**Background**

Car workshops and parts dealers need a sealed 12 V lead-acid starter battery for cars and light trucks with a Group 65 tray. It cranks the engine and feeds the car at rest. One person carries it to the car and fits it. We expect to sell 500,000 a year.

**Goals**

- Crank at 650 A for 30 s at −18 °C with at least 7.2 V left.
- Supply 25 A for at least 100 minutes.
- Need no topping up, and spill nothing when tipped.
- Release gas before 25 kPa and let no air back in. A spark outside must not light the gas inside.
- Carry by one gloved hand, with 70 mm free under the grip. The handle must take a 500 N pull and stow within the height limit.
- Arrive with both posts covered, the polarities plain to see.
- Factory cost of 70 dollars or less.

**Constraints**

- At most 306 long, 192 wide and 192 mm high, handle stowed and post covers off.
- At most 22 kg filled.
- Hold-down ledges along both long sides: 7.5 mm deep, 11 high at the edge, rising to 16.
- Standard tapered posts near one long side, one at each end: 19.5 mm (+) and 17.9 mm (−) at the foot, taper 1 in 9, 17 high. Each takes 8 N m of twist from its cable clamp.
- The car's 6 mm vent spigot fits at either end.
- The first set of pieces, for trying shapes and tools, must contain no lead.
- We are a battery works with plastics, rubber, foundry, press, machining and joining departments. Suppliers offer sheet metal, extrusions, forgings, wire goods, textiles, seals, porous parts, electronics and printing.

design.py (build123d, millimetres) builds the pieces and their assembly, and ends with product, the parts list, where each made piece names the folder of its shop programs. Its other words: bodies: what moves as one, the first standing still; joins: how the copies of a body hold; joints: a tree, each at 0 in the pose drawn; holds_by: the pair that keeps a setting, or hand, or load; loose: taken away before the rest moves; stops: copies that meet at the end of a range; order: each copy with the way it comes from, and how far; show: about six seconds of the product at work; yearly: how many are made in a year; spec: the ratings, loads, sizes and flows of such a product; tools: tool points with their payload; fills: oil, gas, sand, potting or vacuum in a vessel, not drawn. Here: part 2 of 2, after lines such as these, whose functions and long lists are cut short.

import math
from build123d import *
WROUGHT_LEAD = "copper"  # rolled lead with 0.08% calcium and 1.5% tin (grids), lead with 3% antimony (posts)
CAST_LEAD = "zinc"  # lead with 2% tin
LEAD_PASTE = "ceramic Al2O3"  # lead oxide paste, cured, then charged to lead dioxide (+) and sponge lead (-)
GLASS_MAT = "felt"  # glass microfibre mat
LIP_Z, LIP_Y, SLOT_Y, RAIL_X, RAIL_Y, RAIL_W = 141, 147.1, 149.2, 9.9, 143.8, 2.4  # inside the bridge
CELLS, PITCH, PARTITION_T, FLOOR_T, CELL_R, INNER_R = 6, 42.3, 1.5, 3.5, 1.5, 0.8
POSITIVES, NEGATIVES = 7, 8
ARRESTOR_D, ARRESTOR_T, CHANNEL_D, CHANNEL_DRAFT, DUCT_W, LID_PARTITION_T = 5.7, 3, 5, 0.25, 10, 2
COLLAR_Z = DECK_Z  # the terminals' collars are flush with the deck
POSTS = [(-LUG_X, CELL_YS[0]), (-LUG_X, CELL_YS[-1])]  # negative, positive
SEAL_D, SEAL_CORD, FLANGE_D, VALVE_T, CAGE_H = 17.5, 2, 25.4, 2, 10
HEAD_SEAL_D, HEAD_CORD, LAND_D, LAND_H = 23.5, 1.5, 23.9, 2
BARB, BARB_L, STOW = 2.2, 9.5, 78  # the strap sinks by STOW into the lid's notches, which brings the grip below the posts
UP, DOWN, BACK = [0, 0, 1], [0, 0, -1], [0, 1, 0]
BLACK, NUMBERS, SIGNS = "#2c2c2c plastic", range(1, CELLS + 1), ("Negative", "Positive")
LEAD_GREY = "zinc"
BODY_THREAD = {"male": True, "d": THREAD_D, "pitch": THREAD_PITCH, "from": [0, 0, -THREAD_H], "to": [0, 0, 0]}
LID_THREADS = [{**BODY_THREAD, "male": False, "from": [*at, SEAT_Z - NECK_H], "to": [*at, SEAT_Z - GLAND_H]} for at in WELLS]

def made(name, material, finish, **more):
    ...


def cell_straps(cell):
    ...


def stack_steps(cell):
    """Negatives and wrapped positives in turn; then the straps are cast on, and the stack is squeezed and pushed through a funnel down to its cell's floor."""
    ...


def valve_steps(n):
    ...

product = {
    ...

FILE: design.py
    "pieces": {
        **made("Case", "PP", "#7c7c7c plastic", set=True),
        **made("Lid", "PP", BLACK, threads=LID_THREADS, set=True),
        **made("Positive grid", WROUGHT_LEAD, LEAD_GREY),
        **made("Negative grid", WROUGHT_LEAD, LEAD_GREY),
        **made("Positive paste", LEAD_PASTE, "#4a3328 ceramic"),
        **made("Negative paste", LEAD_PASTE, "#8a8d90 ceramic"),
        **made("Separator", GLASS_MAT, "white felt"),
        **made("Positive strap", CAST_LEAD, LEAD_GREY, set=True),
        **made("Negative strap", CAST_LEAD, LEAD_GREY, set=True),
        **made("Positive post strap", CAST_LEAD, LEAD_GREY),
        **made("Negative post strap", CAST_LEAD, LEAD_GREY),
        **made("Inner post", WROUGHT_LEAD, LEAD_GREY),
        **made("Positive terminal", WROUGHT_LEAD, LEAD_GREY),
        **made("Negative terminal", WROUGHT_LEAD, LEAD_GREY),
        **made("Valve body", "PP", BLACK, threads=[BODY_THREAD]),
        **made("Valve head", "PP", BLACK),
        **made("Valve rubber", "rubber EPDM", "black rubber"),
        "Plug seal": {"bought": f"ORING {SEAL_D}x{SEAL_CORD}", "material": "rubber EPDM"},
        "Head seal": {"bought": f"ORING {HEAD_SEAL_D}x{HEAD_CORD}", "material": "rubber EPDM"},
        "Flame arrestor": {"bought": f"sintered porous flame arrestor disc {ARRESTOR_D} x {ARRESTOR_T}", "material": "PP", "finish": BLACK, "grams": 0.05},
        **made("Negative cap", "LDPE", "#383838 plastic", flexible=True),
        **made("Positive cap", "LDPE", "#c0281e plastic", flexible=True),
        **made("Carry strap", "PP", BLACK),
        **made("Grip", "TPE", "#808080 plastic"),
    },
    "bodies": {"battery": ["Case-1"], "handle": ["Carry strap-1", "Grip-1"], "black cap": ["Negative cap-1"], "red cap": ["Positive cap-1"]},
    "joins": [
        *[[f"{sign} paste-{n + 1}", f"{sign} grid-{n // 2 + 1}", "glue"] for sign, count in zip(SIGNS, (NEGATIVES, POSITIVES)) for n in range(2 * CELLS * count)],
        *[[cell_straps(n // POSITIVES)[0], f"Positive grid-{n + 1}", "overmould"] for n in range(CELLS * POSITIVES)],  # the lugs are dipped in the strap's melt and fuse with it
        *[[cell_straps(n // NEGATIVES)[1], f"Negative grid-{n + 1}", "overmould"] for n in range(CELLS * NEGATIVES)],  # likewise
        *[[f"{sign} post strap-1", f"Inner post-{n}", "overmould"] for n, sign in enumerate(SIGNS, 1)],  # likewise
        *[[f"Positive strap-{n}", f"Negative strap-{n}", "weld"] for n in NUMBERS[:-1]],  # squeezed and resistance welded through the partition
        *[["Lid-1", f"{sign} terminal-1", "overmould"] for sign in SIGNS],
        *[[f"Inner post-{n}", f"{sign} terminal-1", "weld"] for n, sign in enumerate(SIGNS, 1)],  # melted together at the top, in a cooled collar
        ["Lid-1", "Case-1", "weld"],  # hot plate, on the rim and the partitions
        *[[f"Valve head-{n}", f"Valve body-{n}", "weld"] for n in NUMBERS],  # ultrasonic, a shear joint
        *[[f"Valve rubber-{n}", f"Valve body-{n}", "press"] for n in NUMBERS],  # stretched on; gas lifts its wall
        *[[f"Flame arrestor-{n}", "Lid-1", "weld"] for n in (1, 2)],  # ultrasonic
        ["Grip-1", "Carry strap-1", "overmould"],
        ["Carry strap-1", "Case-1", "snap"],
    ],
    "joints": [
        {"name": "lift", "type": "slide", "on": "battery", "moves": "handle", "at": [0, 0, LIP_Z], "axis": UP, "range": [-STOW, 0], "holds_by": "posed"},
        *[{"name": cap, "type": "slide", "on": "battery", "moves": cap, "at": [*at, COLLAR_Z], "axis": UP, "range": [0, 30], "loose": True} for cap, at in zip(("black cap", "red cap"), POSTS)],
    ],
    "stops": [{"joint": "lift", "at": 0, "between": ["Carry strap-1", "Case-1"]}, {"joint": "lift", "at": -STOW, "between": ["Carry strap-1", "Lid-1"]}],
    "order": [
        {"put": ["Case-1"]},
        *[step for cell in range(CELLS) for step in stack_steps(cell)],
        {"group": "lid", "steps": [{"put": ["Negative terminal-1", "Positive terminal-1"]}, {"put": ["Lid-1"], "from": DOWN, "travel": 30}]},
        {"put": ["@lid"], "from": UP, "travel": 50},
        *[step for n in NUMBERS for step in valve_steps(n)],  # screwed in after filling and the first charge, which are no steps here
        *[{"put": [f"Flame arrestor-{n}"], "from": [0, way, 0], "travel": 25} for n, way in ((1, -1), (2, 1))],
        {"put": ["Negative cap-1", "Positive cap-1"], "from": UP, "travel": 20},
        {"group": "handle", "steps": [{"put": ["Carry strap-1"]}, {"put": ["Grip-1"], "from": UP, "travel": 20}]},
        {"put": ["@handle"], "from": UP, "travel": 90},
    ],
    "show": [{"move": {"lift": -STOW}, "seconds": 1.5}, {"move": {"red cap": 30, "black cap": 30}, "seconds": 1.5},
             {"move": {"red cap": 0, "black cap": 0}, "seconds": 1.5}, {"move": {"lift": 0}, "seconds": 1.5}],
    "fills": [{"in": "Case-1", "of": "electrolyte", "litres": 2.8}],  # sulphuric acid, all of it soaked into mats and paste
    "spec": {"volts": 12, "amps": 750, "ka": 3.6, "grams": 20000,
             "mates": [["Positive terminal-1", "battery post +"], ["Negative terminal-1", "battery post -"]],
             "swap": {"pull": UP, "grip": "Grip-1", "live": True, "tools": True},
             "loads": [{"joint": "lift", "newtons": 600}, {"in": "Case-1", "bar": 0.2}]},
}
